The lymphoedema clinic we work with wants patients to treat a swollen forearm at home, and to keep cooking and typing while they do it. We need a soft robotic compression sleeve for that: the squeeze starts at the wrist, travels to the elbow, holds, then lets go everywhere, all within a minute. It's for pilot trials, about 50 a year. The first size is for arms up to 180 mm round near the wrist and 230 to 250 mm at the thickest, with some 280 mm between wrist and elbow. Press on at least 175 mm of that. Patients need settings of 30, 40 and 50 mmHg on average, with the wrist at least 10 mmHg firmer than the elbow at the top one.

Safety matters most. Skin pressure must never pass 90 mmHg, even if the electronics go mad. With the power dead, or one component stuck, the arm must be free within 30 seconds. If something snags on a door handle, it should let go below 15 N. Patients put it on with one hand, may tug it with 50 N, and must be able to wipe the skin side.

Keep it under 300 g in all and 100 g on the arm. Anything not on the arm goes on an ordinary belt, 35 to 45 mm wide and 1.5 to 4 mm thick, and stays within 175 x 85 x 35 mm. It runs eight hours and charges from a USB-C phone charger. Expect drips, a thumb pressing with 60 N and drops from a metre. Price it in the middle: neither a throwaway nor a hospital machine. We have a small device workshop with sewing, film welding, machining, printing and electronics, and the usual moulding, sheet-metal and tube suppliers.

**Design reasoning**

**What the arm sets**

1. **Air does the pressing.** A tight band presses by its tension divided by the local radius, so a forearm that isn't round gets uneven pressure. An air cushion presses evenly. The hardest row is at the wrist: 58 mmHg is 0.0077 N/mm², and on about 2,250 mm² of cushion that gives 17 N. The elbow row gives 19 N at 41 mmHg.

2. **Eight rows at 25 mm pitch.** They span about 196 mm. Four rows of double width would need fewer tubes, but the 17 mmHg fall from wrist to elbow would come in three steps of nearly 6 mmHg. Seven steps of 2 or 3 mmHg make a smoother wave.

3. **A cone of cloth that hardly stretches.** It is 250 mm long, 29 mm in radius at the wrist, with a 3.6° half angle. Over empty pouches it closes on about 184 mm near the wrist and 255 mm at the last row. Air takes up the slack on thinner arms. At the relief pressure of 0.01 N/mm² and 41 mm radius, the cloth carries 0.41 N/mm.

4. **A zip, not hook-and-loop straps.** Straps would adjust, but one hand would have to tension each of them, and the fit would change daily. The zip is joined at the elbow first. The hand passes the open wrist end, and the other hand draws the slider 230 mm to the wrist. The price is a range of sizes. A guard keeps coil and tube ports off the skin.

**Pouches that shape themselves**

5. **Two flat strips per row.** Each is 0.3 mm TPU film, 30 mm wide, with one flat weld round the edge and over the tube. Bent round the arm and filled, the pouch narrows to 24.6 mm and creases into four or five lobes. Formed cushions would need eight shaped moulds besides the flat electrodes that the welds need anyway. At relief pressure the weld sees 0.01 × 20.6 / 2 = 0.10 N/mm.

**One flow, eight pressures**

6. **A passive chip replaces a valve per row.** Eight valves at 13 mm pitch would need a 104 mm block, and 8 × 0.36 = 2.9 W to hold if they are to fall open without power. Two valves need 0.72 W. The chip's fill channels narrow from 1 to 0.04 mm² from wrist to elbow, so the rows fill in turn.

7. **A second set of channels vents them.** During the hold, a little air flows through both sets and out at a bleed. Each row stands between its fill and vent channel, and their ratio sets its pressure. With 60 mmHg in the line, the rows should hold 58 down to 41 mmHg, 50 on average.

8. **The pump has pressure to spare.** It gives 0.5 bar where the line needs 0.08. That is also the danger, so a mechanical relief valve opens at 0.1 bar (75 mmHg).

9. **Without power, everything opens.** At rest the vent valve opens the vent line and the fill valve opens the fill line. A 0.35 mm bleed is never shut. A rocker switch cuts pump, valves and controller together.

**The load on the belt**

10. **The control unit hangs on the belt.** At about 170 g it would break the 100 g arm limit by itself. Eight 1.8 mm tubes, about 1.1 m long, reach a raised wrist. No wire goes to the sleeve.

11. **The tubes share a break-away plug.** Its rubber seal is stretched over eight steel pins and should hold about 8 N. A snag pulls it out, and all rows empty. A rib stops it going in upside down. The socket faces up, and drips would run in through its 0.3 mm of play, so a skirt on the plug overhangs a 3 mm rim round the socket by 2.6 mm. The skirt has 0.6 mm of play: the plug meets its socket first, and the skirt adds nothing to the pull. At the sleeve, 30° ports hand tugs to the cloth.

12. **Pump and battery set the case.** The 17 mm pump head, 0.8 mm of play each side and two 1.6 mm walls make 21.8 mm, so the case is 22 mm high. The board lies over the 8 mm cell.

13. **A 3 Ah cell.** Fill and hold take 1.47 W for 20 s, and venting 0.36 W for 18 s: 0.94 W on average. I allow 1.2 W for electronics and losses, so 11.1 Wh lasts 9.2 hours.

**Making 50 sets a year**

- Shell, cuff, binding, guard and strap: laser-cut cloth, sewn flat.
- Film: laser-cut strips, welded by radio frequency under a flat electrode.
- Case, clip, plug and strap tip: PA12 powder printing. Moulds wouldn't pay at this number, and printing allows side openings without slides.
- Chip: cast acrylic, milled on both faces, with bonded covers.
- Valve block: aluminium 6061-T6, milled, drilled and tapped.
- Pins, light pipes and the pump's silicone damper: sawn from tube and rod. Key overlay and plug seal: cut EPDM.
- Control board: two-layer FR4, varnished.
- Bought: pump, valves, relief valve, bleed, hose barb, filter, O-rings, cell, switch, zip, tubes, ports, unions, inserts and screws.

**Assembly and service**

1. Weld each pouch with its tube over a mandrel, then leak-test it.
2. Bond the chip and measure its channels. Pot the tubes in the plug.
3. Fit fittings, O-rings and valves to the block. Screw block and clip to the case base.
4. Add chip, pump, switch, cell and hoses, then the board. Wires end in keyed plugs, no two alike. Close the lid with seven screws.
5. Sew the sleeve and weld in its ports before any film comes near a needle.
6. Tape the tested pouches on cold and tack each through the outer half of its end weld. A bad row can be unpicked and peeled off.
7. Cement the tubes in their ports and splice them in order. Push in the plug and test on an arm form.

**Check against the brief**

- Arm size: the 250 mm sleeve fits the 280 mm. The girth isn't shown: about 184 and 255 mm for 180 and 250 mm is narrow, and assumes empty pouches 1 mm thick and none of the padding that the guard needs (see below). To be tried on an arm form with that padding; if it's tight, the cone must be widened.
- 175 mm of pressed length: missed. It is 196 mm from the first cushion to the last, but the 4.4 mm gaps between them leave 165 mm of cushion. The cushions must be at least 24 mm wide instead of 20.6 (8 × 24 = 192 mm, as their rounded edges hardly press), the row pitch must grow with them, and the cuff must make way for the last tube. They will take more air, and longer to fill and empty; the length that really presses is to be measured on an arm form. Under the zip, too, 98 to 116° of each row has no cushion; what that does to the treatment is to be tested.
- Three settings, and 10 mmHg between wrist and elbow: 17 mmHg calculated; to be tested.
- Wave within a minute: 38 s estimated; to be tested. On the first cycle a tight row may press early.
- Never above 90 mmHg: relief opens at 75; its flow at full pump output is to be tested. But under the zip the cloth presses by its tension, and would pass 90 where the arm curves 90 / 75 = 1.2 times as tightly as the sleeve. The guard must be padded to prevent that, and the pressure there measured.
- Free within 30 s: missed with a kinked tube. With all tubes open, it takes about 22 s, estimated, through the bleed alone; to be tested. But a kinked tube would hold its own row until the zip is opened. So before release each pouch needs a pinhole bleed of its own, out through the shell, where neither skin nor tape can shut it, and sized to empty the pouch within 30 s with the tube pinched; the chip's channels and the pump's flow must then be worked out anew.
- Snag below 15 N: about 8 N estimated; to be tested, also with a slanting pull.
- One-handed use: to be tested with patients. Wiping: the zip parts fully, so the skin side can be reached; cleaning round creases and tubes is to be tested.
- 50 N tug: 50 / (15.9 × 1.5) = 2.1 N/mm² where the strap narrows to its sewn tail; the seam and the glued grip are to be tested.
- Mass: not shown for 300 g in all and 100 g on the arm. The estimates, about 240 g in all and 70 g for sleeve and tubes, are too low: film and tubes alone take about 47 g, which leaves 23 g for the zip and some 80 cm³ of cloth. To be worked out anew with the cloth's real weight, and weighed.
- Belt unit size: met without a belt, 162 × 74 × 29 mm over plug, rocker and clip for 175 × 85 × 35 mm. It is about 34 mm deep when a 4 mm belt bends the clip's leaf out, estimated; to be measured.
- Belt: met for width, 46 mm for 45. The clip's 4 mm gap leaves a 4 mm belt no play, so it must grow by the printing tolerance; grip to be tested.
- Eight hours: 9.2 calculated; to be tested.
- USB-C: provided for, but slow; to be tested. At 0.28 A a full charge takes 11 hours or more.
- Drips: the charging socket, louvres and sound holes face down, the key is covered, and the plug's skirt overhangs the rim of the tubes' socket, which faces up. But the case isn't sealed; to be tested.
- 60 N thumb and 1 m drop: to be tested. The lid's seam may open about 0.1 mm over the squeezed pump damper.
- Middle price: not costed; parts and hours must be added up before release.
- Still to do before any sleeve goes to a patient: the changes asked for above (the model still lacks them), the controller's firmware, and every test above that needs no patient.

design.py (build123d, millimetres) builds the pieces and their assembly, and ends with product, the parts list, where each made piece names the folder of its shop programs. Its other words: bodies: what moves as one, the first standing still; joins: how the copies of a body hold; joints: a tree, each at 0 in the pose drawn; holds_by: the pair that keeps a setting, or hand, or load; stops: copies that meet at the end of a range; cables: drawn only; order: each copy with the way it comes from, and how far; show: about six seconds of the product at work; comes_out: pulls right out; flexes: a piece that bends as the hinge; slings: cloth or cord fast to two bodies; limbs: a latch, tab or flap that bends as part of its piece; yearly: how many are made in a year; spec: the ratings, loads, sizes and flows of such a product; drives: what moves each axis. Part 1 of 2:

FILE: design.py
"""Soft robotic compression sleeve for the forearm: eight air bladders in a fabric shell, filled in turn through a passive chip."""
import math

from build123d import *


# ---- Shell. Its frame: origin amid the wrist mouth, y toward the elbow.
# Like any compression garment it is made in sizes. This one closes on forearms of 230 to 255 round; each 3 on WRIST_R adds 19
WRIST_R = 29
LENGTH = 250  # wrist to elbow
TAPER = 3.6
SHELL_T = 1
FLATS = (40, 104, 153)  # where the right flank, the closure panel and the left flank face, in degrees from +x
CORNER_R = 4  # ridge and shoulder, between those flats
QUILT_W, QUILT_DEPTH = 0.8, 0.25
HEM_LINES = (7, 10)  # a double seam runs down the left flank, that far from the shoulder, and its first line goes on over the cuff
CUFF_W, CUFF_T = 40, 1.5  # at the elbow
BINDING_W, BINDING_T, BINDING_GAP, BINDING_STITCH = 13, 0.5, 24, 2  # over the cuff's seam, stitched along its free edge; it ends short of the last tube
# Each tube turns along the shell's inside and leaves it aslant toward the elbow, cemented in a flanged port, which hands a tug to the shell
ANCHOR_X, ANCHOR_Y, ANCHOR_SLANT = 9.5, 10, 30  # beside the zip's tape, and past the middle of its row
ANCHOR_D, ANCHOR_L, ANCHOR_FLANGE, ANCHOR_FLANGE_T = 3, 5.5, (13, 7), 0.5
TAB_BEND_R, TAB_HEADINGS = 5.4, (40, 55, 60, 65, 70, 70, 70, 70)  # of each tube's turn from its tab onto the shell; on an arm the tab lies flat, and the turn is wider
TUBE_SLOT, TUBE_SLOT_Y = (8.2, ANCHOR_D + 0.2), 0.9

# ---- Zip, guard and pull strap, on the closure panel.
# The zip is joined at the elbow before the arm goes in, so that the hand passes the open wrist end; the other hand then draws it shut to the wrist
ZIP_X, ZIP_GAP = -0.5, 8
TAPE_W, TAPE_T = 16, 0.5  # a no. 3 zip, sewn on the outside, its tapes hot-trimmed from 24 to pass the tubes
STITCH_X, STITCH_L, STITCH_W, STITCH_PITCH = 6.2, 3, 0.5, 4  # a row down each tape
CHAIN_W, CHAIN_T, CHAIN_SLIT, TOOTH_PITCH = 4, 1.5, 0.6, 4
CHAIN_FROM, CHAIN_TO, CHAIN_Z = 5, 245, (CHAIN_T - TAPE_T) / 2  # the coil lies on the tape's outer face
STOP_L, STOP_T, BOX_L = 2, 2.5, 5  # stops at the wrist, and the box at the elbow, in which the halves part for cleaning
SLIDER_L, SLIDER_W, SLIDER_T = 10, 7, 3.3
SLIDER_Y, ZIP_RANGE = CHAIN_FROM + SLIDER_L / 2, (0, CHAIN_TO - CHAIN_FROM - SLIDER_L)  # from shut to open
PULL_L, PULL_W, PULL_LEAN = 12.5, 6.5, 55
GUARD_W, GUARD_T, GUARD_X = 12, 1, 2  # between zip and skin, sewn along its left edge only; it folds at GUARD_X
GUARD_DROOP, GUARD_BEND_R = 21, 2  # its free flap lies between the skin and the ports with their tubes
GUARD_FLAP = [(4, 0), (10, 20), (18, LENGTH)]  # the flap's width, at distances from the wrist
STRAP_W, STRAP_T, STRAP_X = 28, 1.5, -6
STRAP_SEWN, STRAP_TAIL_W, STRAP_TAIL_X = 30, 7, ZIP_X - SLIDER_W / 2 - 0.5 - STRAP_X  # its tail is sewn left of the slider's way
STRAP_FREE, STRAP_BEND_R, STRAP_SKEW = 45, 1.5, 14
PATCH_L, PATCH_T = 11, 0.5
TIP_W, TIP_L, TIP_T, TIP_LUG_D, TIP_X, TIP_SKEW = 8, 12, 1.5, 7, -2.5, 28  # a ribbed finger grip on the strap's end
TIP_RIBS, TIP_RIB_W, TIP_RIB_PITCH = 3, 2.2, 3

# ---- Bladders. Each is two like strips of film, cut flat and welded flat, once round their edge, with the tube in one end.
ROWS = range(8)
FIRST_ROW, ROW_PITCH = 18, 25
SPANS = [(40, 74, 74, 56), (50, 68, 68, 68), *[(49, 67, 67, 67)] * 2, (48, 66, 66, 66), *[(38, 56, 56, 56, 56)] * 3]  # degrees that each lobe takes, from the port on
LOBES = [len(spans) for spans in SPANS]
PORT_ANGLES = [154, *[152] * 7]  # where the first lobe of each row begins, in degrees from the bottom over the right side
CREASE_GAPS = {4: 2, 5: 2.3}  # from a crease to the shell, in rows of four and of five lobes
FILM_T = 0.3
POUCH_W, PILLOW_W, TAB_L = 24.6, 20.6, 5  # over the side welds, between them, and the flat weld across each end
STRIP_W = 30  # of a pouch lying flat, between its cut edges: empty rows overlap
CROWN_H, INNER_NECK_H, OUTER_NECK_H = 4.5, 2, 1  # of the air, from the weld: amid a lobe, and at a crease
SHOULDER, SWELL = 0.8, 2.5  # how full a pillow is, across and along
FUNNEL_L = 10  # over which the weld opens from the tube to the pillow's width
WAVE_H, WAVES = 0.7, 3  # the weld's edge ripples along each lobe
FLAT_T = 1  # of an empty pouch, with its wrinkles
TUBE_D, TUBE_BORE, HOSE_D, WIRE_D = 1.8, 1, 3, 1  # PU tube 1.8 x 1, silicone hose 3 x 1.5, AWG 26
INLET_BEND_R, INLET_BEND = 15, 42  # the tube's end reaches into the first lobe, clear of the weld, and curls against the inner film
UNION_L, UNION_D = 12, 3.6

# ---- Case of the control unit. Its frame: origin under the middle of the tube end
CASE_AT = (195, -25)
SLACK_TURNS, SLACK_LANES, SLACK_PITCH = (305, 215, 305, 159), (189, 135, 81, 27), 2.2
CASE_L, CASE_W, CASE_H, CASE_R, WALL = 150, 70, 22, 6, 1.6
RIM_Z = CASE_H - WALL
LIP_H, LIP_T, LIP_PLAY = 1.6, 1.2, 0.3
BOSS_D, INSERT_D, INSERT_L, INSERT_HOLE_L = 6.4, 3, 4, 5  # heat-set inserts M2 x 4
M2_CLEAR, M2_SINK_D = 2.4, 4.5  # ISO 273 medium, and the head of ISO 10642
PUMP_SCREWS = [(36.8, 8.3), (61, 30.4)]  # with the one in the corner, they hold the lid down on the pump's damper
LID_SCREWS = [*[(x, y) for x in (4.6, CASE_L - 4.6) for y in (-30.4, 30.4)], (78.5, -30.4), *PUMP_SCREWS]
RIB_X, RIB_Y, RIB_W, RIB_H = 122.7, 9.7, 2, 5  # ribs of the lid run between the board's tall parts, and bridge board and cell
RIB_ENDS = [(87.5, -RIB_Y), (84, RIB_Y)]  # the second leaves a plug's length free before the stop switch's socket
RIBS = [((RIB_X, WALL - CASE_W / 2), (RIB_X, CASE_W / 2 - WALL)), *[((x, y), (CASE_L - WALL, y)) for x, y in RIB_ENDS],
        ((8.5, 32.6), (57, 32.6))]  # the last deepens the lip along the pump
PROPS, PROP_D = [(37, -RIB_Y), *RIB_ENDS], 3.5  # the lid stands on them: beside the chip, and at the ribs' ends
CLIP_X, CLIP_L, CLIP_W, CLIP_H, CLIP_T, CLIP_ROOT = 33, 75, 26, 7, 3, 14  # it hangs with the tubes up and the socket down
BELT_W, CLIP_GAP, HOOK_L, HOOK_UNDERCUT = 45, 0.4, 4.5, 1  # for belts of 35 to 45 by 1.5 to 4; the hook catches under the belt's edge
LEAF_W, LEAF_T, LEAF_SLIT, LEAF_CREST, LEAF_L = 12, 2.2, 1, (33, 35), 43  # a leaf amid the clip pinches the belt with 2 to 6 N
LEAF_KNEE = 13  # it runs level this far, so that a thick belt too bears only on its crest
CLIP_SCREWS = [(CLIP_X + CLIP_ROOT - 4.5, y) for y in (-6, 6)]
LOUVRES, LOUVRE_H, LOUVRE_W, LOUVRE_Z = [3.5 * (k - 2.5) for k in range(6)], 5.5, 1.4, 5.8  # in the end that faces down, away from drips
SOUND_HOLES, SOUND_D, SOUND_Z = (15, 18.5, 22), 2, 16.5  # before the sounder, in the same end
STOP_X, STOP_Z, STOP_CUT = 40, 13, (13.7, 8.5)  # cut-out of a 15 x 10.5 rocker switch
STOP_TABS, STOP_DEPTH, STOP_TAB_L, STOP_TILT = (0, 5), 10.5, 6, 11
USB_OPENING = (12.8, 7)  # passes the 12.35 x 6.5 moulding of a USB-C plug

# ---- Chip. Its frame: x from the outlet edge, y along it
CHIP_X, CHIP_Y, CHIP_PLAY = 12, -2, 0.2
CHIP_L, CHIP_W, CORE_T, COVER_T = 35, 20, 4, 0.5
OUTLET_PITCH, WELL_X, WELL_D = 4, 5.5, 2
OUTLETS = [(row - 3.5) * OUTLET_PITCH for row in ROWS]
FILL_X, VENT_X, HEADER_W, HEADER_DEPTH, RISER_DEPTH = 12.5, 16.5, 2, 1.2, 2.7
FILL_DEPTHS = (1, 0.3, 0.25, 0.22, 0.2, 0.2, 0.2, 0.2)  # 90 degree vees, 1 down to 0.04 mm2, from wrist to elbow
FILL_FOLDS, FOLD_PITCH, FOLD_W = (0, 0, 0, 0, 0, 2, 3, 4), 1, 3  # the last three meander; with its tube, each way resists 1.2 to 1.4 times the one before
VENT_DEPTH, VENT_FOLDS = 0.2, 3  # all alike, and each resists more than any fill channel; with it, it divides the line's pressure down to that of its row
PIN_D, PIN_WALL, PIN_L, PIN_IN, PIN_HOLE_D = 1.2, 0.15, 8, 3, 1.25
OUTLET_PIN_D, OUTLET_PIN_WALL, OUTLET_PIN_L, OUTLET_HOLE_D = 1.6, 0.25, 9, 1.65  # the eight that the plug goes on
CHIP_PAD_H = 1.4
PIN_Z = WALL + CHIP_PAD_H + COVER_T + CORE_T / 2
POST_D, POST_GAP = 4, 0.4  # a post of the lid keeps the chip in its seat

# ---- Break-away plug of the eight tubes. Its frame: origin amid its nose
PLUG_X = CHIP_X - CHIP_PLAY - LIP_T  # the nose stops on the chip's seat
PLUG_W, PLUG_H, PLUG_L, PLUG_PLAY, PLUG_LEAD = 35, 7.2, 14, 0.3, 0.4
PLUG_GRIP_W, PLUG_GRIP_L, PLUG_NOTCHES = 39, 8, (2.5, 5.5)
PLUG_KEY_Y, PLUG_KEY_W, PLUG_KEY_H = 8, 3, 1.2  # a rib on its top: it goes in one way only
SOCKET_RIM, SKIRT_PLAY = 3, 0.6  # a rim stands out round the socket, and the plug's skirt overhangs it against drips, without touching it
PLUG_BORE, PLUG_ROOM_D, PLUG_ROOM_L = TUBE_D + 0.3, 2.4, 5  # the tubes are potted in, up to the room for the pins
PLUG_PULL = PLUG_X + SOCKET_RIM - WALL / 2  # to the socket's mouth, where it drops out
SEAL_W, SEAL_H, SEAL_T, SEAL_HOLE_D, SEAL_PLAY = 32, 4.4, 1.5, 1.3, 0.2  # 40 Shore A; stretched on the pins, it seals them and holds the plug with about 8 N
SOCKET_ROOF_L = CHIP_X - (OUTLET_PIN_L - PIN_IN) - 0.5  # the pins drop in behind it

# ---- Pump and valve block
PUMP_X, PUMP_Y, PUMP_Z, PUMP_ROLL = 14, 24, 11, 17
MOTOR_D, MOTOR_L, HEAD_D, HEAD_L, NOZZLE_D, NOZZLE_L = 13, 20, 17, 22, 2.2, 5
HEAD_PLAY = 0.8  # round the head, which shakes on the damper
OUTLET_Y, OUTLET_TIP = -11, 33  # it blows through the elbow at its side, and draws through the nozzle on its head
DAMPER_D, DAMPER_BORE, DAMPER_SEAT_D, DAMPER_L, DAMPER_X = 16.5, 12.5, 16.2, 12, 6  # 30 Shore A, stretched over the motor and squeezed a sixth in its seat
BLOCK_X, BLOCK_Y, BLOCK_Z = 64, -15.5, 2.6
BLOCK_L, BLOCK_W, BLOCK_H, BLOCK_CORNER = 26, 24, 8, 1
FILL_VALVE_X, VENT_VALVE_X = -6.5, 6.5
VALVE_TURNS = (180, 0)  # the fill valve stands turned round: each valve has its common port on the chip's side, and its open one to the room
PORT_PITCH = 4  # of a valve: common, normally open, normally closed, from +y to -y
UPPER_Z, LOWER_Z = 5.2, 2.5  # the two levels of galleries, drilled to the size of a pin's hole
VALVE_PORT_D, SEAT_D, SEAT_DEPTH = 1.5, 3.6, 0.8  # for O-rings 1.5 x 1
FITTING_THREAD, FITTING_STUD_L, FITTING_TAP_L, FITTING_DRILL_L = 3, 3, 3.75, 4.5
VALVE_W, VALVE_L, VALVE_H, VALVE_FOOT_L, VALVE_FOOT_T = 11, 12, 8.5, 22, 2
VALVE_SCREWS = [(-3.3, -8.6), (3.3, 8.6)]
CODE_AT, CODE_PIN_D, CODE_PIN_L, CODE_HOLE_L = (3.3, -8.6), 1.2, 2, 2.5  # a coding pin under the foot: reversed, a valve doesn't seat
BLOCK_SCREWS = [(0, -8), (0, 0)]  # both clear of the belt clip
BARB_L, RELIEF_L, BLEED_L, FITTING_AF = 6, 5, 3.5, 4.5
BLEED_D = 0.35
FILTER_D, FILTER_L, FILTER_SOCKET = 5.5, 8, 4

# ---- Cell and board
CELL_X, CELL_Y, CELL_L, CELL_W, CELL_T, CELL_PAD_T = 115.5, -2, 61.5, 50, 8, 0.5  # a pouch cell 805060
CELL_PAD = (42, 50, 2)  # width, length, corner
BOARD_Z, BOARD_T = 11.6, 1.2
BOARD_OUTLINE = [(82.5, -32.5), (141, -32.5), (141, -25), (148, -25), (148, 25), (141, 25), (141, 32.5), (124, 32.5), (124, 20), (107, 20),
                 (107, 32.5), (82.5, 32.5), (82.5, 26), (93, 26), (93, -26), (82.5, -26)]
BOARD_SCREWS = [(86, -29.3), (86, 29.3), (144.8, -19), (144.8, 19)]
BOARD_HOLE_D, BOARD_CORNER_R, USB_AT = 2.2, 1, (144.8, 0)
PLUGS = {"pump": (98.5, 17), "stop": (97.3, 6.5), "valves": (96.7, -4), "cell": (115.5, 14.5)}
SENSOR_AT, SENSOR_PORT = (111, -17.5), (-12.5, 2)  # the tip of port 1, the high side; port 2 stays open to the room
BUTTON_AT, BUTTON_H = (137.5, -22), 2.5
SOUNDER_AT = (134.8, 26.8)
LAMPS = [(128, -12.5), (136, -12.5)]  # running, charging
LIGHT_PIPE_D, LIGHT_PIPE_L = 3, 6.5
KEY_L, KEY_W, KEY_T, KEY_SLIT, KEY_GAP, KEY_PUSH = 16.5, 8, 1, 0.8, 0.5, 0.15  # over a PTS810 switch, 2.5 high
KEY_ROOT = BUTTON_AT[0] + KEY_W / 2 - KEY_L
OVERLAY_T, OVERLAY_LAND = 0.5, 2  # a soft rubber skin over the key's slit, stuck down by its border only; it adds under 1 N to the key
OVERLAY = (KEY_L + KEY_SLIT + 2 * OVERLAY_LAND, KEY_W + 2 * (KEY_SLIT + OVERLAY_LAND), KEY_SLIT + OVERLAY_LAND)  # length, width, corner
OVERLAY_AT = (KEY_ROOT + (KEY_L + KEY_SLIT) / 2, BUTTON_AT[1])

BOTTOM = (Align.CENTER, Align.CENTER, Align.MIN)
TOP = (Align.CENTER, Align.CENTER, Align.MAX)
CUT = Mode.SUBTRACT


def sin(angle):
    return math.sin(math.radians(angle))


def cos(angle):
    return math.cos(math.radians(angle))


def tan(angle):
    return math.tan(math.radians(angle))


def polar(r, angle):
    return (r * cos(angle), r * sin(angle))


def radius(y):
    """Of the shell's outside."""
    return WRIST_R + y * tan(TAPER)


def row_y(row):
    return FIRST_ROW + row * ROW_PITCH


def crease_gap(row):
    return CREASE_GAPS[LOBES[row]]


def crease_r(row):
    return radius(row_y(row)) - SHELL_T - crease_gap(row)


def chord(row, span):
    return 2 * crease_r(row) * sin(span / 2)


# ---- Places
LIE = TAPER + math.degrees(math.atan(CUFF_T / (LENGTH - CUFF_W)))
SLEEVE = Pos(0, 0, WRIST_R * cos(LIE)) * Rot(LIE, 0, 0)
PANEL, FLANK = [Rot(0, 90 - flat, 0) * Pos(0, 0, WRIST_R) * Rot(TAPER, 0, 0) for flat in FLATS[1:]]  # on the outside of the closure panel and the left flank, in the shell's frame
ZIP = SLEEVE * PANEL * Pos(ZIP_X, 0, TAPE_T / 2)
STRAP = SLEEVE * PANEL * Pos(STRAP_X, CHAIN_FROM - STOP_L - 0.5, TAPE_T)
STRAP_SHEAR = tan(STRAP_SKEW)
CASE = Pos(*CASE_AT, CLIP_H)
CHIP = CASE * Pos(CHIP_X, CHIP_Y, PIN_Z - CORE_T / 2)
PLUG = CASE * Pos(PLUG_X, CHIP_Y, PIN_Z)
PUMP = CASE * Pos(PUMP_X, PUMP_Y, PUMP_Z) * Rot(PUMP_ROLL, 0, 0)
BLOCK = CASE * Pos(BLOCK_X, BLOCK_Y, BLOCK_Z)
VALVE_SEATS = [Pos(x, 0, BLOCK_H) * Rot(0, 0, turn) for x, turn in zip((FILL_VALVE_X, VENT_VALVE_X), VALVE_TURNS)]
VALVES = [BLOCK * seat for seat in VALVE_SEATS]
STOP = CASE * Pos(STOP_X, -CASE_W / 2, STOP_Z) * Rot(90, 0, 0)
EAST, WEST, NORTH, SOUTH = Rot(0, 90, 0), Rot(0, -90, 0), Rot(-90, 0, 0), Rot(90, 0, 0)  # turn +z that way
SLANT = Rot(ANCHOR_SLANT - 90, 0, 0)  # turns +z along a port's stem
STRAP_END = STRAP * Pos(-STRAP_FREE * STRAP_SHEAR, -STRAP_BEND_R - STRAP_T, STRAP_BEND_R + STRAP_T + STRAP_FREE) * SOUTH  # amid its free edge
BARB = BLOCK * Pos(FILL_VALVE_X, BLOCK_W / 2, UPPER_Z) * NORTH
RELIEF = BLOCK * Pos(FILL_VALVE_X, -BLOCK_W / 2, UPPER_Z) * SOUTH
BLEED = BLOCK * Pos(BLOCK_L / 2, PORT_PITCH, LOWER_Z) * EAST
FILTER = PUMP * Pos(MOTOR_L + HEAD_L + NOZZLE_L - FILTER_SOCKET, 0, 0) * EAST
OUTLET_PINS = [CHIP * Pos(0, y, CORE_T / 2) * WEST for y in OUTLETS]
INLET_PINS = [CHIP * Pos(x, -CHIP_L / 2, CORE_T / 2) * SOUTH for x in (FILL_X, VENT_X)]
BLOCK_PINS = [BLOCK * Pos(-BLOCK_L / 2, -PORT_PITCH, LOWER_Z) * WEST,  # fill line
              BLOCK * Pos(-BLOCK_L / 2, PORT_PITCH, LOWER_Z) * WEST,  # vent line
              BLOCK * Pos(BLOCK_L / 2, -PORT_PITCH, LOWER_Z) * EAST]  # sensor
UNION_SPOTS = [(104, 136, 25), (82, 149, 0), (148, 152, 10), (124, 158, 0), (93, 180, -15), (152, 174, -10), (126, 195, -25), (150, 194, -35)]  # x, y, heading
UNIONS = [Pos(x, y, UNION_D / 2) * Rot(0, 0, heading) * EAST for x, y, heading in UNION_SPOTS]
TUBE_ARCHES = (4, 12, 24, 7, 4, 16, 22, 12)  # how far each tube stands off the shell's side
DARK_UNIONS = (0, 3, 4, 5)


def lobes(row):
    """A frame for each lobe, from the port on: origin amid its weld, x along its chord, z toward the arm."""
    return [SLEEVE * Pos(0, row_y(row), 0) * Rot(0, sum(SPANS[row][:k]) + span / 2 - PORT_ANGLES[row], 0) * Pos(0, 0, -crease_r(row) * cos(span / 2))
            for k, span in enumerate(SPANS[row])]


def inlet(row):
    """The first lobe's frame, moved to the inner edge of the weld that holds the tube."""
    return lobes(row)[0] * Pos(chord(row, SPANS[row][0]) / 2, 0, 0)


def seam(row, more=0):
    """The corners of a pouch's weld, seen along the arm: the port's tab, both ends of each lobe, the closed tab, which ends on the shell. The tabs may be more longer."""
    r = crease_r(row)
    angles = [PORT_ANGLES[row] - sum(SPANS[row][:k]) for k in range(LOBES[row] + 1)]
    corners = [Vector(r * sin(a), 0, -r * cos(a)) for a in angles]
    corners.append(corners[-1].rotate(Axis.Y, math.degrees(TAB_L / r)) * (r + crease_gap(row) - 2 * FILM_T) / r)
    return [corners[0] + (corners[0] - corners[1]).normalized() * (TAB_L + more), *corners[:-1], corners[-1] + (corners[-1] - corners[-2]).normalized() * more]


def roll(row):
    """Of the line between a pouch's two ends, which is level in the frame of its films."""
    across = seam(row)[0] - seam(row)[-1]
    return math.degrees(math.atan2(across.Z, across.X))


def pouch(row):
    return SLEEVE * Pos(0, row_y(row), 0) * Rot(0, -roll(row), 0)


def tube_slot(row):
    """Its middle, in the panel's frame."""
    return (ANCHOR_X, row_y(row) + ANCHOR_Y + TUBE_SLOT_Y)


def anchor(row):
    """Origin where the tube crosses the shell's inner face."""
    return SLEEVE * PANEL * Pos(ANCHOR_X, row_y(row) + ANCHOR_Y, -SHELL_T)


# ---- Shell, zip and strap
def cone(y0, y1, out):
    """The solid inside the shell's outer face, grown by out."""
    right, panel, left = FLATS
    with BuildPart() as solid:
        for y in (y0, y1):
            r = radius(y) + out
            with BuildSketch(Plane.XZ.offset(-y)):
                with BuildLine():
                    corners = [polar(r / cos((b - a) / 2), (a + b) / 2) for a, b in ((right, panel), (panel, left))]
                    FilletPolyline(polar(r, right), *corners, polar(r, left), radius=CORNER_R + out)
                    ThreePointArc(polar(r, left), (0, -r), polar(r, right))
                make_face()
        loft(ruled=True)
    return solid.part


def wrap(y0, y1, inner, outer, gap=ZIP_GAP):
    """A band of cloth round the sleeve, open at the zip."""
    with BuildPart() as band:
        add(cone(y0, y1, outer))
        add(cone(y0 - 1, y1 + 1, inner), mode=CUT)
        with Locations(PANEL * Pos(ZIP_X, LENGTH / 2, 0)):
            Box(gap, LENGTH + 20, 10, mode=CUT)
    return band.part


QUILT_LINES = [row_y(row) + ROW_PITCH / 2 for row in ROWS[:-1]]
BINDING_LINE = LENGTH - CUFF_W - BINDING_W + BINDING_STITCH


def hem(beside, y0, y1):
    """The ends of a line down the left flank, in the flank's frame."""
    return [(radius(y) * tan((FLATS[2] - FLATS[1]) / 2) - beside, y) for y in (y0, y1)]


HEMS, CUFF_HEM = [hem(beside, -1, LENGTH - CUFF_W) for beside in HEM_LINES], hem(HEM_LINES[0], LENGTH - CUFF_W - 1, LENGTH + 2)


def hem_groove(ends, out=0):
    with BuildPart() as groove:
        with BuildSketch(FLANK * Pos(0, 0, out)):
            Polygon(*[(x + side * QUILT_W / 2, y) for side in (1, -1) for x, y in ends[::side]], align=None)
        extrude(amount=QUILT_DEPTH, both=True)
    return groove.part


def make_shell():
    with BuildPart() as shell:
        add(wrap(0, LENGTH, -SHELL_T, 0))
        for y in QUILT_LINES:
            add(wrap(y - QUILT_W / 2, y + QUILT_W / 2, -QUILT_DEPTH, 1), mode=CUT)
        for ends in HEMS:
            add(hem_groove(ends), mode=CUT)
        with BuildSketch(PANEL):
            with Locations(*map(tube_slot, ROWS)):
                SlotOverall(*TUBE_SLOT, rotation=90)
        extrude(amount=1.5 * SHELL_T, both=True, mode=CUT)
    return shell.part


def make_cuff():
    with BuildPart() as cuff:
        add(wrap(LENGTH - CUFF_W, LENGTH, 0, CUFF_T, TAPE_W))
        add(hem_groove(CUFF_HEM, CUFF_T), mode=CUT)
    return cuff.part


def make_cuff_binding():
    with BuildPart() as binding:
        add(wrap(LENGTH - CUFF_W - BINDING_W, LENGTH - CUFF_W, 0, BINDING_T, BINDING_GAP))
        add(wrap(BINDING_LINE - QUILT_W / 2, BINDING_LINE + QUILT_W / 2, BINDING_T - QUILT_DEPTH, 1), mode=CUT)
    return binding.part


def make_zip():
    with BuildPart() as zip_:
        with Locations((0, LENGTH / 2, 0)):
            Box(TAPE_W, LENGTH, TAPE_T)
        with BuildSketch(Plane.XY.offset(TAPE_T / 2)):
            with Locations((0, LENGTH / 2)):
                with GridLocations(2 * STITCH_X, STITCH_PITCH, 2, LENGTH // STITCH_PITCH):
                    Rectangle(STITCH_W, STITCH_L)
        extrude(amount=-TAPE_T / 3, mode=CUT)
        with BuildSketch(Plane.XY.offset(CHAIN_Z)):
            tooth = ((CHAIN_W / 4, 0), (CHAIN_W / 2, 0.5), (CHAIN_W / 2, TOOTH_PITCH - 0.5))
            side = [(x, y + start) for start in range(CHAIN_FROM, CHAIN_TO, TOOTH_PITCH) for x, y in tooth] + [(CHAIN_W / 4, CHAIN_TO)]
            Polygon(*side, *[(-x, y) for x, y in reversed(side)], align=None)
        extrude(amount=CHAIN_T / 2, both=True)
        with Locations((0, CHAIN_FROM - STOP_L / 2, CHAIN_Z)):
            Box(CHAIN_W + 1, STOP_L, STOP_T)
        with Locations((0, LENGTH / 2, CHAIN_Z)):
            Box(CHAIN_SLIT, LENGTH, STOP_T, mode=CUT)
        with Locations((0, CHAIN_TO + BOX_L / 2, CHAIN_Z)):
            Box(CHAIN_W + 2, BOX_L, STOP_T)
    return zip_.part


def make_zip_slider():
    play = 0.1
    with BuildPart() as slider:
        Box(SLIDER_W, SLIDER_L, SLIDER_T)
        fillet(slider.edges().filter_by(Axis.Z), 1.5)
        Box(CHAIN_W + 2 * play, SLIDER_L, CHAIN_T + 2 * play, mode=CUT)
        with Locations((0, 0, -CHAIN_Z)):
            Box(SLIDER_W, SLIDER_L, TAPE_T + 2 * play, mode=CUT)
        Box(CHAIN_SLIT - 2 * play, SLIDER_L / 2, SLIDER_T)  # the wedge between the two rows of teeth
        with Locations((0, 0, SLIDER_T / 2)):
            Box(2.4, 6, 2, align=BOTTOM)
        with BuildSketch(Pos(0, 0, SLIDER_T / 2 + 0.6) * Rot(0, PULL_LEAN, 0) * SOUTH):
            with Locations((0, PULL_L / 2)):
                RectangleRounded(PULL_W, PULL_L, 3)
            with Locations((0, PULL_L - 3)):
                Circle(1.2, mode=CUT)
        extrude(amount=0.6, both=True)
    return slider.part


def make_zip_guard():
    """Its top lies on z = 0, up to the fold at x = 0."""
    fold = Axis((0, 0, -GUARD_T - GUARD_BEND_R), (0, 1, 0))
    with BuildPart() as guard:
        with BuildSketch(Plane.YZ) as section:
            Rectangle(LENGTH, GUARD_T, align=(Align.MIN, Align.MAX))
        extrude(amount=-GUARD_W)
        revolve(section.sketch, fold, GUARD_DROOP)
        with BuildSketch(Pos(fold.position) * Rot(0, GUARD_DROOP, 0) * Pos(0, 0, GUARD_BEND_R)):
            Polygon((0, 0), *GUARD_FLAP, (0, LENGTH), align=None)
        extrude(amount=GUARD_T)
    return guard.part


def make_tube_anchor():
    """Only its flange lies inside the shell."""
    with BuildPart() as port:
        with Locations(SLANT):
            Cylinder(ANCHOR_D / 2, 2 * ANCHOR_L)
        split(bisect_by=Plane.XY)
        with BuildSketch():
            SlotOverall(*ANCHOR_FLANGE, rotation=90)
        extrude(amount=-ANCHOR_FLANGE_T)
        with Locations(SLANT):
            Cylinder(TUBE_D / 2 + 0.025, 2 * ANCHOR_L, mode=CUT)
    return port.part


def strap_strip(start, end):
    """The strap's outline between two distances from its fold; it crosses the fold aslant."""
    half = STRAP_W / 2 / cos(STRAP_SKEW)
    return [(side * half - d * STRAP_SHEAR, d) for side, d in ((-1, start), (1, start), (1, end), (-1, end))]


STRAP_TAIL = [strap_strip(0, 0)[0], (STRAP_TAIL_X, 0), (STRAP_TAIL_X, STRAP_SEWN), (STRAP_TAIL_X - STRAP_TAIL_W, STRAP_SEWN)]


def make_pull_strap():
    outer_r = STRAP_BEND_R + STRAP_T
    with BuildPart() as strap:
        with BuildSketch():
            Polygon(*STRAP_TAIL, align=None)
        extrude(amount=STRAP_T)
        with BuildSketch(Plane.XZ):
            with Locations((0, STRAP_T / 2)):
                Rectangle(STRAP_W / cos(STRAP_SKEW), STRAP_T)
        revolve(axis=Axis((0, 0, outer_r), (-1, 0, 0)), revolution_arc=90)
        with BuildSketch(Plane((0, -STRAP_BEND_R, outer_r), x_dir=(1, 0, 0), z_dir=(0, -1, 0))):
            Polygon(*strap_strip(0, STRAP_FREE), align=None)
        extrude(amount=STRAP_T)
    return strap.part


def make_strap_patch():
    with BuildPart() as patch:
        with BuildSketch():
            Polygon(*strap_strip(0, PATCH_L), align=None)
        extrude(amount=PATCH_T)
    return patch.part


def make_strap_tip():
    """Its back lies on z = 0, and its lug stands past the strap's edge at y = 0."""
    with BuildPart() as tip:
        with BuildSketch() as outline:
            Polygon((-TIP_W / 2, 0), (1 - TIP_W / 2, -TIP_L), (TIP_W / 2 - 1, -TIP_L), (TIP_W / 2, 0), align=None)
            fillet(outline.vertices(), 1)
            Circle(TIP_LUG_D / 2)
            with Locations(*[(TIP_W / 2 - 0.5, TIP_RIB_W / 2 - TIP_L + k * TIP_RIB_PITCH) for k in range(TIP_RIBS)]):
                RectangleRounded(TIP_W - 1, TIP_RIB_W, 0.6)
        extrude(amount=TIP_T)
        Cylinder(TIP_LUG_D / 2 - 0.5, 2 * TIP_T, align=BOTTOM)
        fillet(tip.faces().sort_by(Axis.Z)[-1].edges(), 1)
    return tip.part


# ---- Bladders
def swell(distance, reach):
    """How far a film has risen, from 0 to 1, at that distance from a crease or an end weld."""
    return 1 - max(1 - distance / reach, 0) ** SWELL


def back_h(row, point, inward):
    """The height of the air behind that point of the weld, with the outer film lying on the shell."""
    along, square = point.dot(inward), inward.dot(inward)
    return (along + math.sqrt(along ** 2 - square * (point.dot(point) - (radius(row_y(row)) - SHELL_T) ** 2))) / square - FILM_T


def stations(row, inner, more=0):
    """For each tab and lobe, its sections: (point of the weld, way inward, half width of the air, its height, ripple of the edge, twist onto the cone). Neighbours share the one between them."""
    corners = [corner.rotate(Axis.Y, roll(row)) for corner in seam(row, more)]
    normals = [Vector(0, 1, 0).cross(b - a).normalized() for a, b in zip(corners, corners[1:])]
    mitres = [Vector(1, 0, 0) / normals[0].X, *[(a + b) / (1 + a.dot(b)) for a, b in zip(normals, normals[1:])], Vector(1, 0, 0) / normals[-1].X]
    necks = [TUBE_D / 2] * 2 + [INNER_NECK_H if inner else OUTER_NECK_H] * (LOBES[row] - 1) + [0] * 2
    runs = []
    for k, (start, end) in enumerate(zip(corners, corners[1:])):
        length, lobe = (end - start).length, 0 < k <= LOBES[row]
        steps, reach, run = 4 * WAVES if lobe else 1, FUNNEL_L if k == 1 else length / 2, []
        for s in (n / steps for n in range(steps + 1)):
            point, inward = start + (end - start) * s, mitres[k] + (mitres[k + 1] - mitres[k]) * s
            neck, rise = (necks[k], swell(s * length, reach)) if s * length < reach else (necks[k + 1], swell((1 - s) * length, length - reach))
            crown = neck if not lobe else CROWN_H if inner else back_h(row, point, inward)
            half = TUBE_D / 2 + (PILLOW_W - TUBE_D) / 2 * (1 if k > 1 else swell(k * s * length, FUNNEL_L))
            twist = tan(TAPER) * s * length / (length - more) if k > LOBES[row] else 0
            run.append((point, inward, half, neck + (crown - neck) * rise, WAVE_H * sin(180 * s) * sin(360 * WAVES * s), twist))
        runs.append(run)
    return runs


def film_line(station, inner, skin):
    """Weld, bulge and weld across a film: on the side of the air, or a skin's thickness off it."""
    point, inward, half, height, ripple, twist = station
    side, w = 1 if inner else -1, half + SHOULDER * skin
    foot, top = side * skin, side * (skin + 4 / 3 * height)
    spots = [point + inward * (z - twist * y) + Vector(0, y, 0) for y, z in ((-POUCH_W / 2, foot + ripple), (-w, foot), (-SHOULDER * w, top), (SHOULDER * w, top), (w, foot), (POUCH_W / 2, foot + ripple))]
    return [Edge.make_line(*spots[:2]), Edge.make_bezier(*spots[1:5]), Edge.make_line(*spots[4:])]


def film_section(station, inner):
    air, outside = film_line(station, inner, 0), film_line(station, inner, FILM_T)
    return Face(Wire([*air, Edge.make_line(air[-1] @ 1, outside[-1] @ 1), *outside[::-1], Edge.make_line(outside[0] @ 0, air[0] @ 0)]))


def film(row, inner):
    with BuildPart() as strip:
        for run in stations(row, inner):
            loft([film_section(station, inner) for station in run], clean=False)
    return strip.part


def strip_length(row):
    """Of a pouch lying flat: the way along its back, on the shell. The inner film takes up what it has too much in the creases."""
    back = [point - inward * height for run in stations(row, inner=False) for point, inward, _, height, *_ in run]
    return round(sum((b - a).length for a, b in zip(back, back[1:])))


def make_inner_film(row):
    return film(row, inner=True)


def make_outer_film(row):
    return film(row, inner=False)


def make_tube_end():
    """The last of a bladder's tube: fused into the end weld over a mandrel, and free inside the pouch."""
    with BuildPart() as tube:
        with BuildSketch(Plane.YZ) as ring:
            Circle(TUBE_D / 2)
            Circle(TUBE_BORE / 2, mode=CUT)
        extrude(amount=TAB_L)
        revolve(ring.sketch, Axis((0, 0, INLET_BEND_R), (0, 1, 0)), INLET_BEND)
    return tube.part


def make_union():
    with BuildPart() as union:
        with BuildSketch(Plane.XZ):
            Polygon((0.4, 0), (UNION_D / 2, 0), (UNION_D / 2, 1.5), (1.2, 1.5), (1.2, 2.5), (0.6, 2.5), (0.6, 4), (0.8, 4), (0.55, UNION_L / 2), (0.4, UNION_L / 2), align=None)
            mirror(about=Plane.XZ)
        revolve(axis=Axis.Z)
    return union.part


# ---- Chip
def channel(y, header_x, folds=0):
    """The way of a channel from its well to a header, with so many legs across."""
    legs = [(WELL_X + header_x) / 2 + (k - (folds - 1) / 2) * FOLD_PITCH for k in range(folds)]
    sides = [0, *[(-1) ** k * FOLD_W / 2 for k in range(folds - 1)], 0]
    return [(WELL_X, y), *[(x, y + side) for k, x in enumerate(legs) for side in sides[k:k + 2]], (header_x, y)]


def make_chip_core():
    """The fill comb lies in its underside and the vent comb in its top; a well joins each pair of channels to an outlet."""
    with BuildPart() as core:
        Box(CHIP_W, CHIP_L, CORE_T, align=(Align.MIN, Align.CENTER, Align.MIN))
        for header_x, face, inward, grades in ((FILL_X, 0, 1, zip(FILL_DEPTHS, FILL_FOLDS)), (VENT_X, CORE_T, -1, [(VENT_DEPTH, VENT_FOLDS)] * len(ROWS))):
            with BuildSketch(Plane.XY.offset(face)):
                with Locations((header_x, 0)):
                    SlotCenterToCenter(OUTLETS[-1] - OUTLETS[0], HEADER_W, rotation=90)
            extrude(amount=inward * HEADER_DEPTH, mode=CUT)
            with BuildSketch(Plane.XY.offset(face)):
                with Locations((header_x, OUTLETS[0])):
                    Circle(HEADER_W / 2)
            extrude(amount=inward * RISER_DEPTH, mode=CUT)
            for y, (depth, folds) in zip(OUTLETS, grades):
                with BuildLine(Plane.XY.offset(face)) as path:
                    Polyline(*channel(y, header_x, folds))
                with BuildSketch(Plane.YZ.offset(WELL_X)):
                    Polygon(*[(y - depth, face), (y + depth, face), (y, face + inward * depth)][::inward], align=None)
                sweep(path=path.line, transition=Transition.RIGHT, mode=CUT)
            with Locations(Pos(header_x, -CHIP_L / 2, CORE_T / 2) * NORTH):
                Cylinder(PIN_HOLE_D / 2, CHIP_L / 2 + OUTLETS[0], align=BOTTOM, mode=CUT)
        with Locations(*[(WELL_X, y, 0) for y in OUTLETS]):
            Cylinder(WELL_D / 2, CORE_T, align=BOTTOM, mode=CUT)
        with Locations(*[Pos(0, y, CORE_T / 2) * EAST for y in OUTLETS]):
            Cylinder(OUTLET_HOLE_D / 2, WELL_X, align=BOTTOM, mode=CUT)
    return core.part


def make_chip_cover():
    with BuildPart() as cover:
        Box(CHIP_W, CHIP_L, COVER_T, align=(Align.MIN, Align.CENTER, Align.MIN))
    return cover.part


def capillary(d, wall, length):
    with BuildPart() as pin:
        with BuildSketch(Plane.XY.offset(-PIN_IN)):
            Circle(d / 2)
            Circle(d / 2 - wall, mode=CUT)
        extrude(amount=length)
    return pin.part


def make_port_pin():
    return capillary(PIN_D, PIN_WALL, PIN_L)


def make_outlet_pin():
    return capillary(OUTLET_PIN_D, OUTLET_PIN_WALL, OUTLET_PIN_L)


def make_tube_plug():
    back = -PLUG_L - PLUG_GRIP_L
    inner, outer = [(PLUG_W + 2 * out, PLUG_H + PLUG_KEY_H + 2 * out) for out in (PLUG_PLAY + LIP_T + SKIRT_PLAY, PLUG_PLAY + 2 * LIP_T + SKIRT_PLAY)]  # of the skirt
    with BuildPart() as plug:
        with BuildSketch(Plane.YZ):
            Rectangle(PLUG_W, PLUG_H)
        extrude(amount=-PLUG_L)
        chamfer(plug.faces().sort_by(Axis.X)[-1].edges(), PLUG_LEAD)
        with BuildSketch(Plane.XZ.offset(-PLUG_KEY_Y)):
            Polygon(*[(x, PLUG_H / 2 + z) for x, z in ((-PLUG_LEAD, 0), (-PLUG_LEAD - PLUG_KEY_H, PLUG_KEY_H), (-PLUG_L, PLUG_KEY_H), (-PLUG_L, 0))], align=None)
        extrude(amount=PLUG_KEY_W / 2, both=True)
        with BuildSketch():  # the grip, notched for two fingers
            with Locations((back + PLUG_GRIP_L / 2, 0)):
                RectangleRounded(PLUG_GRIP_L, PLUG_GRIP_W, 1)
            with Locations(*[(back + x, side * PLUG_GRIP_W / 2) for x in PLUG_NOTCHES for side in (-1, 1)]):
                Circle(0.9, mode=CUT)
        extrude(amount=PLUG_H / 2, both=True)
        with BuildSketch(Plane.YZ.offset(-PLUG_L)):  # the skirt's back, behind the socket's rim
            with Locations((0, PLUG_KEY_H / 2)):
                RectangleRounded(*outer, 1)
        extrude(amount=-LIP_T)
        with BuildSketch(Plane.YZ.offset(-PLUG_L)):  # and its walls, round the rim
            with Locations((0, PLUG_KEY_H / 2)):
                RectangleRounded(*outer, 1)
                Rectangle(*inner, mode=CUT)
        extrude(amount=SOCKET_RIM)
        with BuildSketch(Plane.YZ):
            Rectangle(SEAL_W + 2 * SEAL_PLAY, SEAL_H + 2 * SEAL_PLAY)
        extrude(amount=-SEAL_T, mode=CUT)
        with Locations(*[Pos(0, y, 0) * EAST for y in OUTLETS]):
            CounterBoreHole(PLUG_BORE / 2, PLUG_ROOM_D / 2, PLUG_ROOM_L, -back)
        with Locations(*[Pos(back, y, 0) * WEST for y in OUTLETS]):  # flared, so that no edge bears on a tube
            CounterSinkHole(PLUG_BORE / 2, PLUG_BORE / 2 + 0.5, 3, 60)
    return plug.part


def make_plug_seal():
    with BuildPart() as seal:
        with BuildSketch():
            Rectangle(SEAL_H, SEAL_W)
            with Locations(*[(0, y) for y in OUTLETS]):
                Circle(SEAL_HOLE_D / 2, mode=CUT)
        extrude(amount=SEAL_T)
    return seal.part


# ---- Pump and valves
def make_pump():
    front = MOTOR_L + HEAD_L
    with BuildPart() as pump:
        with Locations(EAST):
            Cylinder(MOTOR_D / 2, MOTOR_L, align=BOTTOM)
        with Locations(Pos(MOTOR_L, 0, 0) * EAST):
            Cylinder(HEAD_D / 2, HEAD_L, align=BOTTOM)
        chamfer(pump.edges().filter_by(GeomType.CIRCLE).group_by(SortBy.RADIUS)[-1], 0.6)
        with Locations(Pos(front - 6, 0, 0) * EAST):  # the diaphragm's edge, between housing and head
            Torus(HEAD_D / 2, 0.3, mode=CUT)
        with Locations(Pos(front, 0, 0) * EAST):
            Cylinder(NOZZLE_D / 2, NOZZLE_L, align=BOTTOM)
        with Locations(Pos(front, 0, 0) * EAST):  # four screws, sunk in its head
            with PolarLocations(HEAD_D / 2 - 2.6, 4, 45):
                Cylinder(1.5, 1.2, align=TOP, mode=CUT)
                with Locations((0, 0, -1.2)):
                    Cylinder(1.2, 0.9, align=BOTTOM)
        with BuildLine() as elbow:
            FilletPolyline((MOTOR_L + 4, 1 - HEAD_D / 2), (MOTOR_L + 4, OUTLET_Y), (OUTLET_TIP, OUTLET_Y), radius=2)
        with BuildSketch(Plane.YZ.offset(OUTLET_TIP)):
            with Locations((OUTLET_Y, 0)):
                Circle(NOZZLE_D / 2)
        sweep(path=elbow.line)
        with Locations(Pos(front + NOZZLE_L, 0, 0) * WEST, Pos(OUTLET_TIP, OUTLET_Y, 0) * WEST):
            Cylinder(0.6, NOZZLE_L, align=BOTTOM, mode=CUT)
        with Locations((-1, 0, 3.5), (-1, 0, -3.5)):  # solder tags
            Box(2, 0.4, 1.5)
    return pump.part


def make_pump_damper():
    with BuildPart() as damper:
        with BuildSketch(Plane.YZ):
            Circle(DAMPER_D / 2)
            Circle(DAMPER_BORE / 2, mode=CUT)
        extrude(amount=DAMPER_L)
    return damper.part


VALVE_PORTS = [(x, k * PORT_PITCH) for x in (FILL_VALVE_X, VENT_VALVE_X) for k in (1, 0, -1)]
BLOCK_TAPPED = BLOCK_SCREWS + [tuple((seat * Pos(*screw)).position)[:2] for seat in VALVE_SEATS for screw in VALVE_SCREWS]
CODE_HOLES = [tuple((seat * Pos(*CODE_AT)).position)[:2] for seat in VALVE_SEATS]
COMMON_PORTS = [(FILL_VALVE_X, -PORT_PITCH), (VENT_VALVE_X, PORT_PITCH)]  # they reach the lower galleries; the vent valve's normally closed port is blind
GALLERIES = [  # mouth, way in, length, tapped M3
    ((FILL_VALVE_X, BLOCK_W / 2, UPPER_Z), (0, -1, 0), BLOCK_W / 2 - PORT_PITCH, True),  # from the pump
    ((-BLOCK_L / 2, 0, UPPER_Z), (1, 0, 0), BLOCK_L / 2 + FILL_VALVE_X, False),  # exhaust of the fill line, open while the fill valve rests
    ((-BLOCK_L / 2, -PORT_PITCH, LOWER_Z), (1, 0, 0), BLOCK_L / 2 + 0.5, False),  # fill line
    ((BLOCK_L / 2, -PORT_PITCH, LOWER_Z), (-1, 0, 0), BLOCK_L / 2 + 0.5, False),  # sensor, in line with it
    ((FILL_VALVE_X, -BLOCK_W / 2, UPPER_Z), (0, 1, 0), BLOCK_W / 2 - PORT_PITCH, True),  # relief valve, on the fill line
    ((-BLOCK_L / 2, PORT_PITCH, LOWER_Z), (1, 0, 0), BLOCK_L / 2 + 0.5, False),  # vent line
    ((BLOCK_L / 2, PORT_PITCH, LOWER_Z), (-1, 0, 0), BLOCK_L / 2 + 0.5, True),  # bleed, in line with it
    ((BLOCK_L / 2, 0, UPPER_Z), (-1, 0, 0), BLOCK_L / 2 - VENT_VALVE_X, False),  # exhaust of the vent line, open while the vent valve rests
]


def port_depth(port):
    return BLOCK_H - (LOWER_Z if port in COMMON_PORTS else UPPER_Z) + VALVE_PORT_D / 2


def make_valve_block():
    with BuildPart() as block:
        Box(BLOCK_L, BLOCK_W, BLOCK_H, align=BOTTOM)
        chamfer(block.edges().filter_by(Axis.Z), BLOCK_CORNER)
        for port in VALVE_PORTS:
            with Locations((*port, BLOCK_H)):
                CounterBoreHole(VALVE_PORT_D / 2, SEAT_D / 2, SEAT_DEPTH, port_depth(port))
        with Locations(*[(x, y, BLOCK_H) for x, y in BLOCK_TAPPED]):
            Hole(1)
        with Locations(*[(x, y, BLOCK_H) for x, y in CODE_HOLES]):
            Hole(VALVE_PORT_D / 2, CODE_HOLE_L)
        for mouth, way, length, tapped in GALLERIES:
            with Locations(Plane(mouth, z_dir=way)):
                Cylinder(PIN_HOLE_D / 2, length, align=BOTTOM, mode=CUT)
                if tapped:
                    Cylinder(FITTING_THREAD / 2, FITTING_TAP_L, align=BOTTOM, mode=CUT)
                    Cylinder(FITTING_THREAD / 2 - 0.25, FITTING_DRILL_L, align=BOTTOM, mode=CUT)
    return block.part

def make_valve():
    with BuildPart() as valve:
        Box(VALVE_W, VALVE_FOOT_L, VALVE_FOOT_T, align=BOTTOM)
        Box(VALVE_W, VALVE_L, VALVE_H, align=BOTTOM)
        fillet(valve.edges().filter_by(Axis.Z), 0.8)
        with Locations(*[(x, 0, 5.2) for x in (-VALVE_W / 2, VALVE_W / 2)]):  # the coil shows in its frame
            Box(1, VALVE_L - 4, 4.4, mode=CUT)
        with Locations(*[Pos(x, VALVE_L / 2, 7) * NORTH for x in (-3.5, -1)]):  # solder pins
            Cylinder(0.3, 2, align=BOTTOM)
        with Locations(*VALVE_SCREWS):
            Cylinder(M2_CLEAR / 2, VALVE_FOOT_T, align=BOTTOM, mode=CUT)
        with Locations(CODE_AT):
            Cylinder(CODE_PIN_D / 2, CODE_PIN_L, align=TOP)
        with GridLocations(0, PORT_PITCH, 1, 3):
            Cylinder(0.5, VALVE_FOOT_T, align=BOTTOM, mode=CUT)
    return valve.part


def fitting(profile):
    """An M3 stud and a hexagon under a turned body; the shoulder seats on z = 0."""
    with BuildPart() as part:
        Cylinder(FITTING_THREAD / 2, FITTING_STUD_L, align=TOP)
        with BuildSketch():
            RegularPolygon(FITTING_AF / 2, 6, major_radius=False)
        extrude(amount=1.5)
        with BuildSketch(Plane.XZ):
            Polygon((0, 1.5), *profile, (0, profile[-1][1]), align=None)
        revolve(axis=Axis.Z)
        Cylinder(0.6, 2 * BARB_L, mode=CUT)
    return part.part


def make_barb():
    return fitting([(0.9, 1.5), (0.9, 3.5), (1.2, 3.5), (0.8, BARB_L)])


def make_bleed():
    with BuildPart() as bleed:
        add(fitting([(1.6, 1.5), (1.6, BLEED_L)]))
        Cylinder(1, 0.5, align=BOTTOM)  # the jewel with its orifice
        Cylinder(BLEED_D / 2, 0.5, align=BOTTOM, mode=CUT)
    return bleed.part


def make_intake_filter():
    with BuildPart() as cap:
        Cylinder(FILTER_D / 2, FILTER_L, align=BOTTOM)
        fillet(cap.faces().sort_by(Axis.Z)[-1].edges(), 1.5)
        Cylinder(NOZZLE_D / 2, FILTER_SOCKET, align=BOTTOM, mode=CUT)
        Cylinder(NOZZLE_D / 2 - 0.3, FILTER_L - 1.5, align=BOTTOM, mode=CUT)
    return cap.part


def make_relief_valve():
    with BuildPart() as valve:
        add(fitting([(2.1, 1.5), (2.1, RELIEF_L - 0.4), (1.7, RELIEF_L)]))
        with Locations((0, 0, 2)):  # the poppet on its seat
            Cylinder(1, 1.5, align=BOTTOM)
    return valve.part


# ---- Case
def make_case_base():
    seat_x, pump_x = CHIP_X + CHIP_W / 2, PUMP_X + DAMPER_X + DAMPER_L / 2
    socket_w, socket_h = PLUG_W + 2 * PLUG_PLAY, PLUG_H + 2 * PLUG_PLAY
    with BuildPart() as base:
        with BuildSketch():
            with Locations((CASE_L / 2, 0)):
                RectangleRounded(CASE_L, CASE_W, CASE_R)
        extrude(amount=RIM_Z)
        fillet(base.faces().sort_by(Axis.Z)[0].edges(), 2)
        with BuildSketch(Plane.XY.offset(WALL)):
            with Locations((CASE_L / 2, 0)):
                RectangleRounded(CASE_L - 2 * WALL, CASE_W - 2 * WALL, CASE_R - WALL)
        extrude(amount=RIM_Z, mode=CUT)
        floor = Plane.XY.offset(WALL)
        for spots, top in ((LID_SCREWS, RIM_Z - LIP_H), (BOARD_SCREWS, BOARD_Z)):
            with BuildSketch(floor):
                with Locations(*spots):
                    Circle(BOSS_D / 2)
            extrude(amount=top - WALL)
            with Locations(*[(x, y, top) for x, y in spots]):
                Cylinder(INSERT_D / 2, INSERT_HOLE_L, align=TOP, mode=CUT)
        with Locations(*[(x, y, WALL) for x, y in PROPS]):
            Cylinder(PROP_D / 2, RIM_Z - RIB_H - WALL, align=BOTTOM)
        with BuildSketch(floor):  # the chip's pad
            with Locations((seat_x, CHIP_Y)):
                Rectangle(CHIP_W + 2 * (CHIP_PLAY + LIP_T), CHIP_L + 2 * (CHIP_PLAY + LIP_T))
                Rectangle(CHIP_W - 4, CHIP_L - 4, mode=CUT)
        extrude(amount=CHIP_PAD_H)
        with BuildSketch(floor.offset(CHIP_PAD_H)):  # its seat, open at its pins
            with Locations((seat_x, CHIP_Y)):
                Rectangle(CHIP_W + 2 * (CHIP_PLAY + LIP_T), CHIP_L + 2 * (CHIP_PLAY + LIP_T))
                Rectangle(CHIP_W + 2 * CHIP_PLAY, CHIP_L + 2 * CHIP_PLAY, mode=CUT)
            with Locations((CHIP_X, CHIP_Y)):
                Rectangle(4, CHIP_L - 3, mode=CUT)
            with Locations((CHIP_X + (FILL_X + VENT_X) / 2, CHIP_Y - CHIP_L / 2)):
                Rectangle(VENT_X - FILL_X + 3, 4, mode=CUT)
        extrude(amount=CORE_T)
        with BuildSketch(floor):  # the pump's cradle, with a rib at each end of the damper
            with Locations((pump_x, PUMP_Y + 0.8)):
                Rectangle(DAMPER_L + 2 * LIP_T, DAMPER_SEAT_D + 2)
            with Locations((PUMP_X + MOTOR_L + HEAD_L + 2.2, PUMP_Y)):  # a buffer before its head
                Rectangle(3, 7)
        extrude(amount=PUMP_Z - WALL - 3.5)
        with Locations(Pos(pump_x, PUMP_Y, PUMP_Z) * EAST):
            Cylinder(DAMPER_SEAT_D / 2, DAMPER_L, mode=CUT)
            Cylinder(MOTOR_D / 2 + 0.5, DAMPER_L + 4, mode=CUT)
        with Locations((BLOCK_X, BLOCK_Y, WALL)):  # the valve block's pad
            Box(BLOCK_L - 4, BLOCK_W - 1, BLOCK_Z - WALL, align=BOTTOM)
        with BuildSketch(floor):  # the cell's pocket
            with Locations((CELL_X, 0)):
                with GridLocations(CELL_W + 1 + LIP_T, 0, 2, 1):
                    Rectangle(LIP_T, CELL_L - 8)
            with Locations((CELL_X, CELL_Y + CELL_L / 2 + 2 + LIP_T / 2)):
                with GridLocations(CELL_W - 14, 0, 2, 1):
                    Rectangle(10, LIP_T)
        extrude(amount=CELL_T - 3)
        with Locations(*[Pos(BLOCK_X + x, BLOCK_Y + y, 0) * Rot(180, 0, 0) for x, y in BLOCK_SCREWS]):
            CounterSinkHole(M2_CLEAR / 2, M2_SINK_D / 2, BLOCK_Z, 90)
        with Locations(*CLIP_SCREWS):
            Cylinder(M2_CLEAR / 2, WALL, align=BOTTOM, mode=CUT)
        with Locations((WALL, CHIP_Y, WALL)):  # the plug's socket: two cheeks, and a roof at its mouth
            Box(PLUG_X - WALL, socket_w + 2 * LIP_T, socket_h, align=(Align.MIN, Align.CENTER, Align.MIN))
            Box(SOCKET_ROOF_L - WALL, socket_w + 2 * LIP_T, socket_h + PLUG_KEY_H + LIP_T, align=(Align.MIN, Align.CENTER, Align.MIN))
        with Locations((WALL, CHIP_Y, WALL - LIP_T)):  # the rim round its mouth, under the plug's skirt
            Box(WALL + SOCKET_RIM, socket_w + 2 * LIP_T, socket_h + PLUG_KEY_H + 2 * LIP_T, align=(Align.MAX, Align.CENTER, Align.MIN))
        with BuildSketch(Plane.YZ.offset(-SOCKET_RIM)):
            with Locations((CHIP_Y, PIN_Z)):
                Rectangle(socket_w, socket_h)
            with Locations((CHIP_Y + PLUG_KEY_Y, PIN_Z + socket_h / 2)):
                Rectangle(PLUG_KEY_W + 2 * PLUG_PLAY, 2 * PLUG_KEY_H)
        extrude(amount=PLUG_X + SOCKET_RIM, mode=CUT)
        with BuildSketch(Plane.XZ.offset(CASE_W / 2)):
            with Locations((STOP_X, STOP_Z)):
                Rectangle(*STOP_CUT)
        extrude(amount=-WALL, mode=CUT)
        with BuildSketch(Plane.YZ.offset(CASE_L)):
            with Locations((USB_AT[1], BOARD_Z + BOARD_T + 1.6)):
                RectangleRounded(*USB_OPENING, 2.5)
            with Locations(*[(y, LOUVRE_Z) for y in LOUVRES]):
                SlotOverall(LOUVRE_H, LOUVRE_W, rotation=90)
            with Locations(*[(y, SOUND_Z) for y in SOUND_HOLES]):
                Circle(SOUND_D / 2)
        extrude(amount=-WALL, mode=CUT)
    return base.part


def make_case_lid():
    """Its underside lies on z = 0."""
    inset = WALL + LIP_PLAY
    with BuildPart() as lid:
        with BuildSketch():
            with Locations((CASE_L / 2, 0)):
                RectangleRounded(CASE_L, CASE_W, CASE_R)
        extrude(amount=WALL)
        fillet(lid.faces().sort_by(Axis.Z)[-1].edges(), 1)
        with BuildSketch():  # the lip that sets it on the base, with a pad on each post
            with Locations((CASE_L / 2, 0)):
                Rectangle(CASE_L, CASE_W)
                RectangleRounded(CASE_L - 2 * (inset + LIP_T), CASE_W - 2 * (inset + LIP_T), CASE_R - inset - LIP_T, mode=CUT)
            with Locations(*LID_SCREWS):
                Circle(BOSS_D / 2)
            with Locations((CASE_L / 2, 0)):
                RectangleRounded(CASE_L - 2 * inset, CASE_W - 2 * inset, CASE_R - inset, mode=Mode.INTERSECT)
        extrude(amount=-LIP_H)
        with Locations((PUMP_X + DAMPER_X + DAMPER_L / 2, PUMP_Y, 0)):  # the saddle that squeezes the pump's damper
            Box(4, DAMPER_SEAT_D - 2, 4, align=TOP)
        with Locations(Pos(PUMP_X + DAMPER_X + DAMPER_L / 2, PUMP_Y, PUMP_Z - RIM_Z) * EAST):
            Cylinder(DAMPER_SEAT_D / 2, DAMPER_L, mode=CUT)
        with BuildSketch():  # ribs, with a foot on each prop
            for (x0, y0), (x1, y1) in RIBS:
                with Locations(((x0 + x1) / 2, (y0 + y1) / 2)):
                    Rectangle(x1 - x0 or RIB_W, y1 - y0 or RIB_W)
            with Locations(*PROPS):
                Circle(PROP_D / 2)
            with Locations((CASE_L / 2, 0)):
                RectangleRounded(CASE_L - 2 * inset, CASE_W - 2 * inset, CASE_R - inset, mode=Mode.INTERSECT)
        extrude(amount=-RIB_H)
        with Locations(Pos(PUMP_X + MOTOR_L + HEAD_L / 2, PUMP_Y, PUMP_Z - RIM_Z) * EAST):  # the rib keeps clear of the pump's head
            Cylinder(HEAD_D / 2 + HEAD_PLAY, HEAD_L + 4 * HEAD_PLAY, mode=CUT)
        with Locations((CHIP_X + CHIP_W / 2, CHIP_Y, 0)):
            Cylinder(POST_D / 2, RIM_Z - PIN_Z - CORE_T / 2 - COVER_T - POST_GAP, align=TOP)
        with Locations(*[(x, y, WALL) for x, y in LID_SCREWS]):
            CounterSinkHole(M2_CLEAR / 2, M2_SINK_D / 2, WALL + LIP_H, 90)
        with BuildSketch():  # the start key is a tongue of the lid
            with Locations((KEY_ROOT, BUTTON_AT[1])):
                RectangleRounded(2 * (KEY_L + KEY_SLIT), KEY_W + 2 * KEY_SLIT, KEY_SLIT)
                RectangleRounded(2 * KEY_L, KEY_W, KEY_SLIT, mode=CUT)
                Rectangle(2 * KEY_L, 2 * KEY_W, align=(Align.MAX, Align.CENTER), mode=CUT)
        extrude(amount=WALL, mode=CUT)
        with BuildSketch(Plane.XY.offset(KEY_T)):  # sunk with its overlay, so that no sleeve or chair presses it
            with Locations(OVERLAY_AT):
                RectangleRounded(OVERLAY[0] + 2 * LIP_PLAY, OVERLAY[1] + 2 * LIP_PLAY, OVERLAY[2] + LIP_PLAY)
        extrude(amount=WALL, mode=CUT)
        with Locations((*BUTTON_AT, 0)):
            Cylinder(1.5, RIM_Z - BOARD_Z - BOARD_T - BUTTON_H - KEY_GAP, align=TOP)
        with Locations(*[(x, y, 0) for x, y in LAMPS]):
            Cylinder(LIGHT_PIPE_D / 2 + 1.2, 3, align=TOP)
            Cylinder(LIGHT_PIPE_D / 2 + 0.13, 8, mode=CUT)
    return lid.part


def make_key_overlay():
    with BuildPart() as overlay:
        with BuildSketch():
            RectangleRounded(*OVERLAY)
        extrude(amount=OVERLAY_T)
    return overlay.part
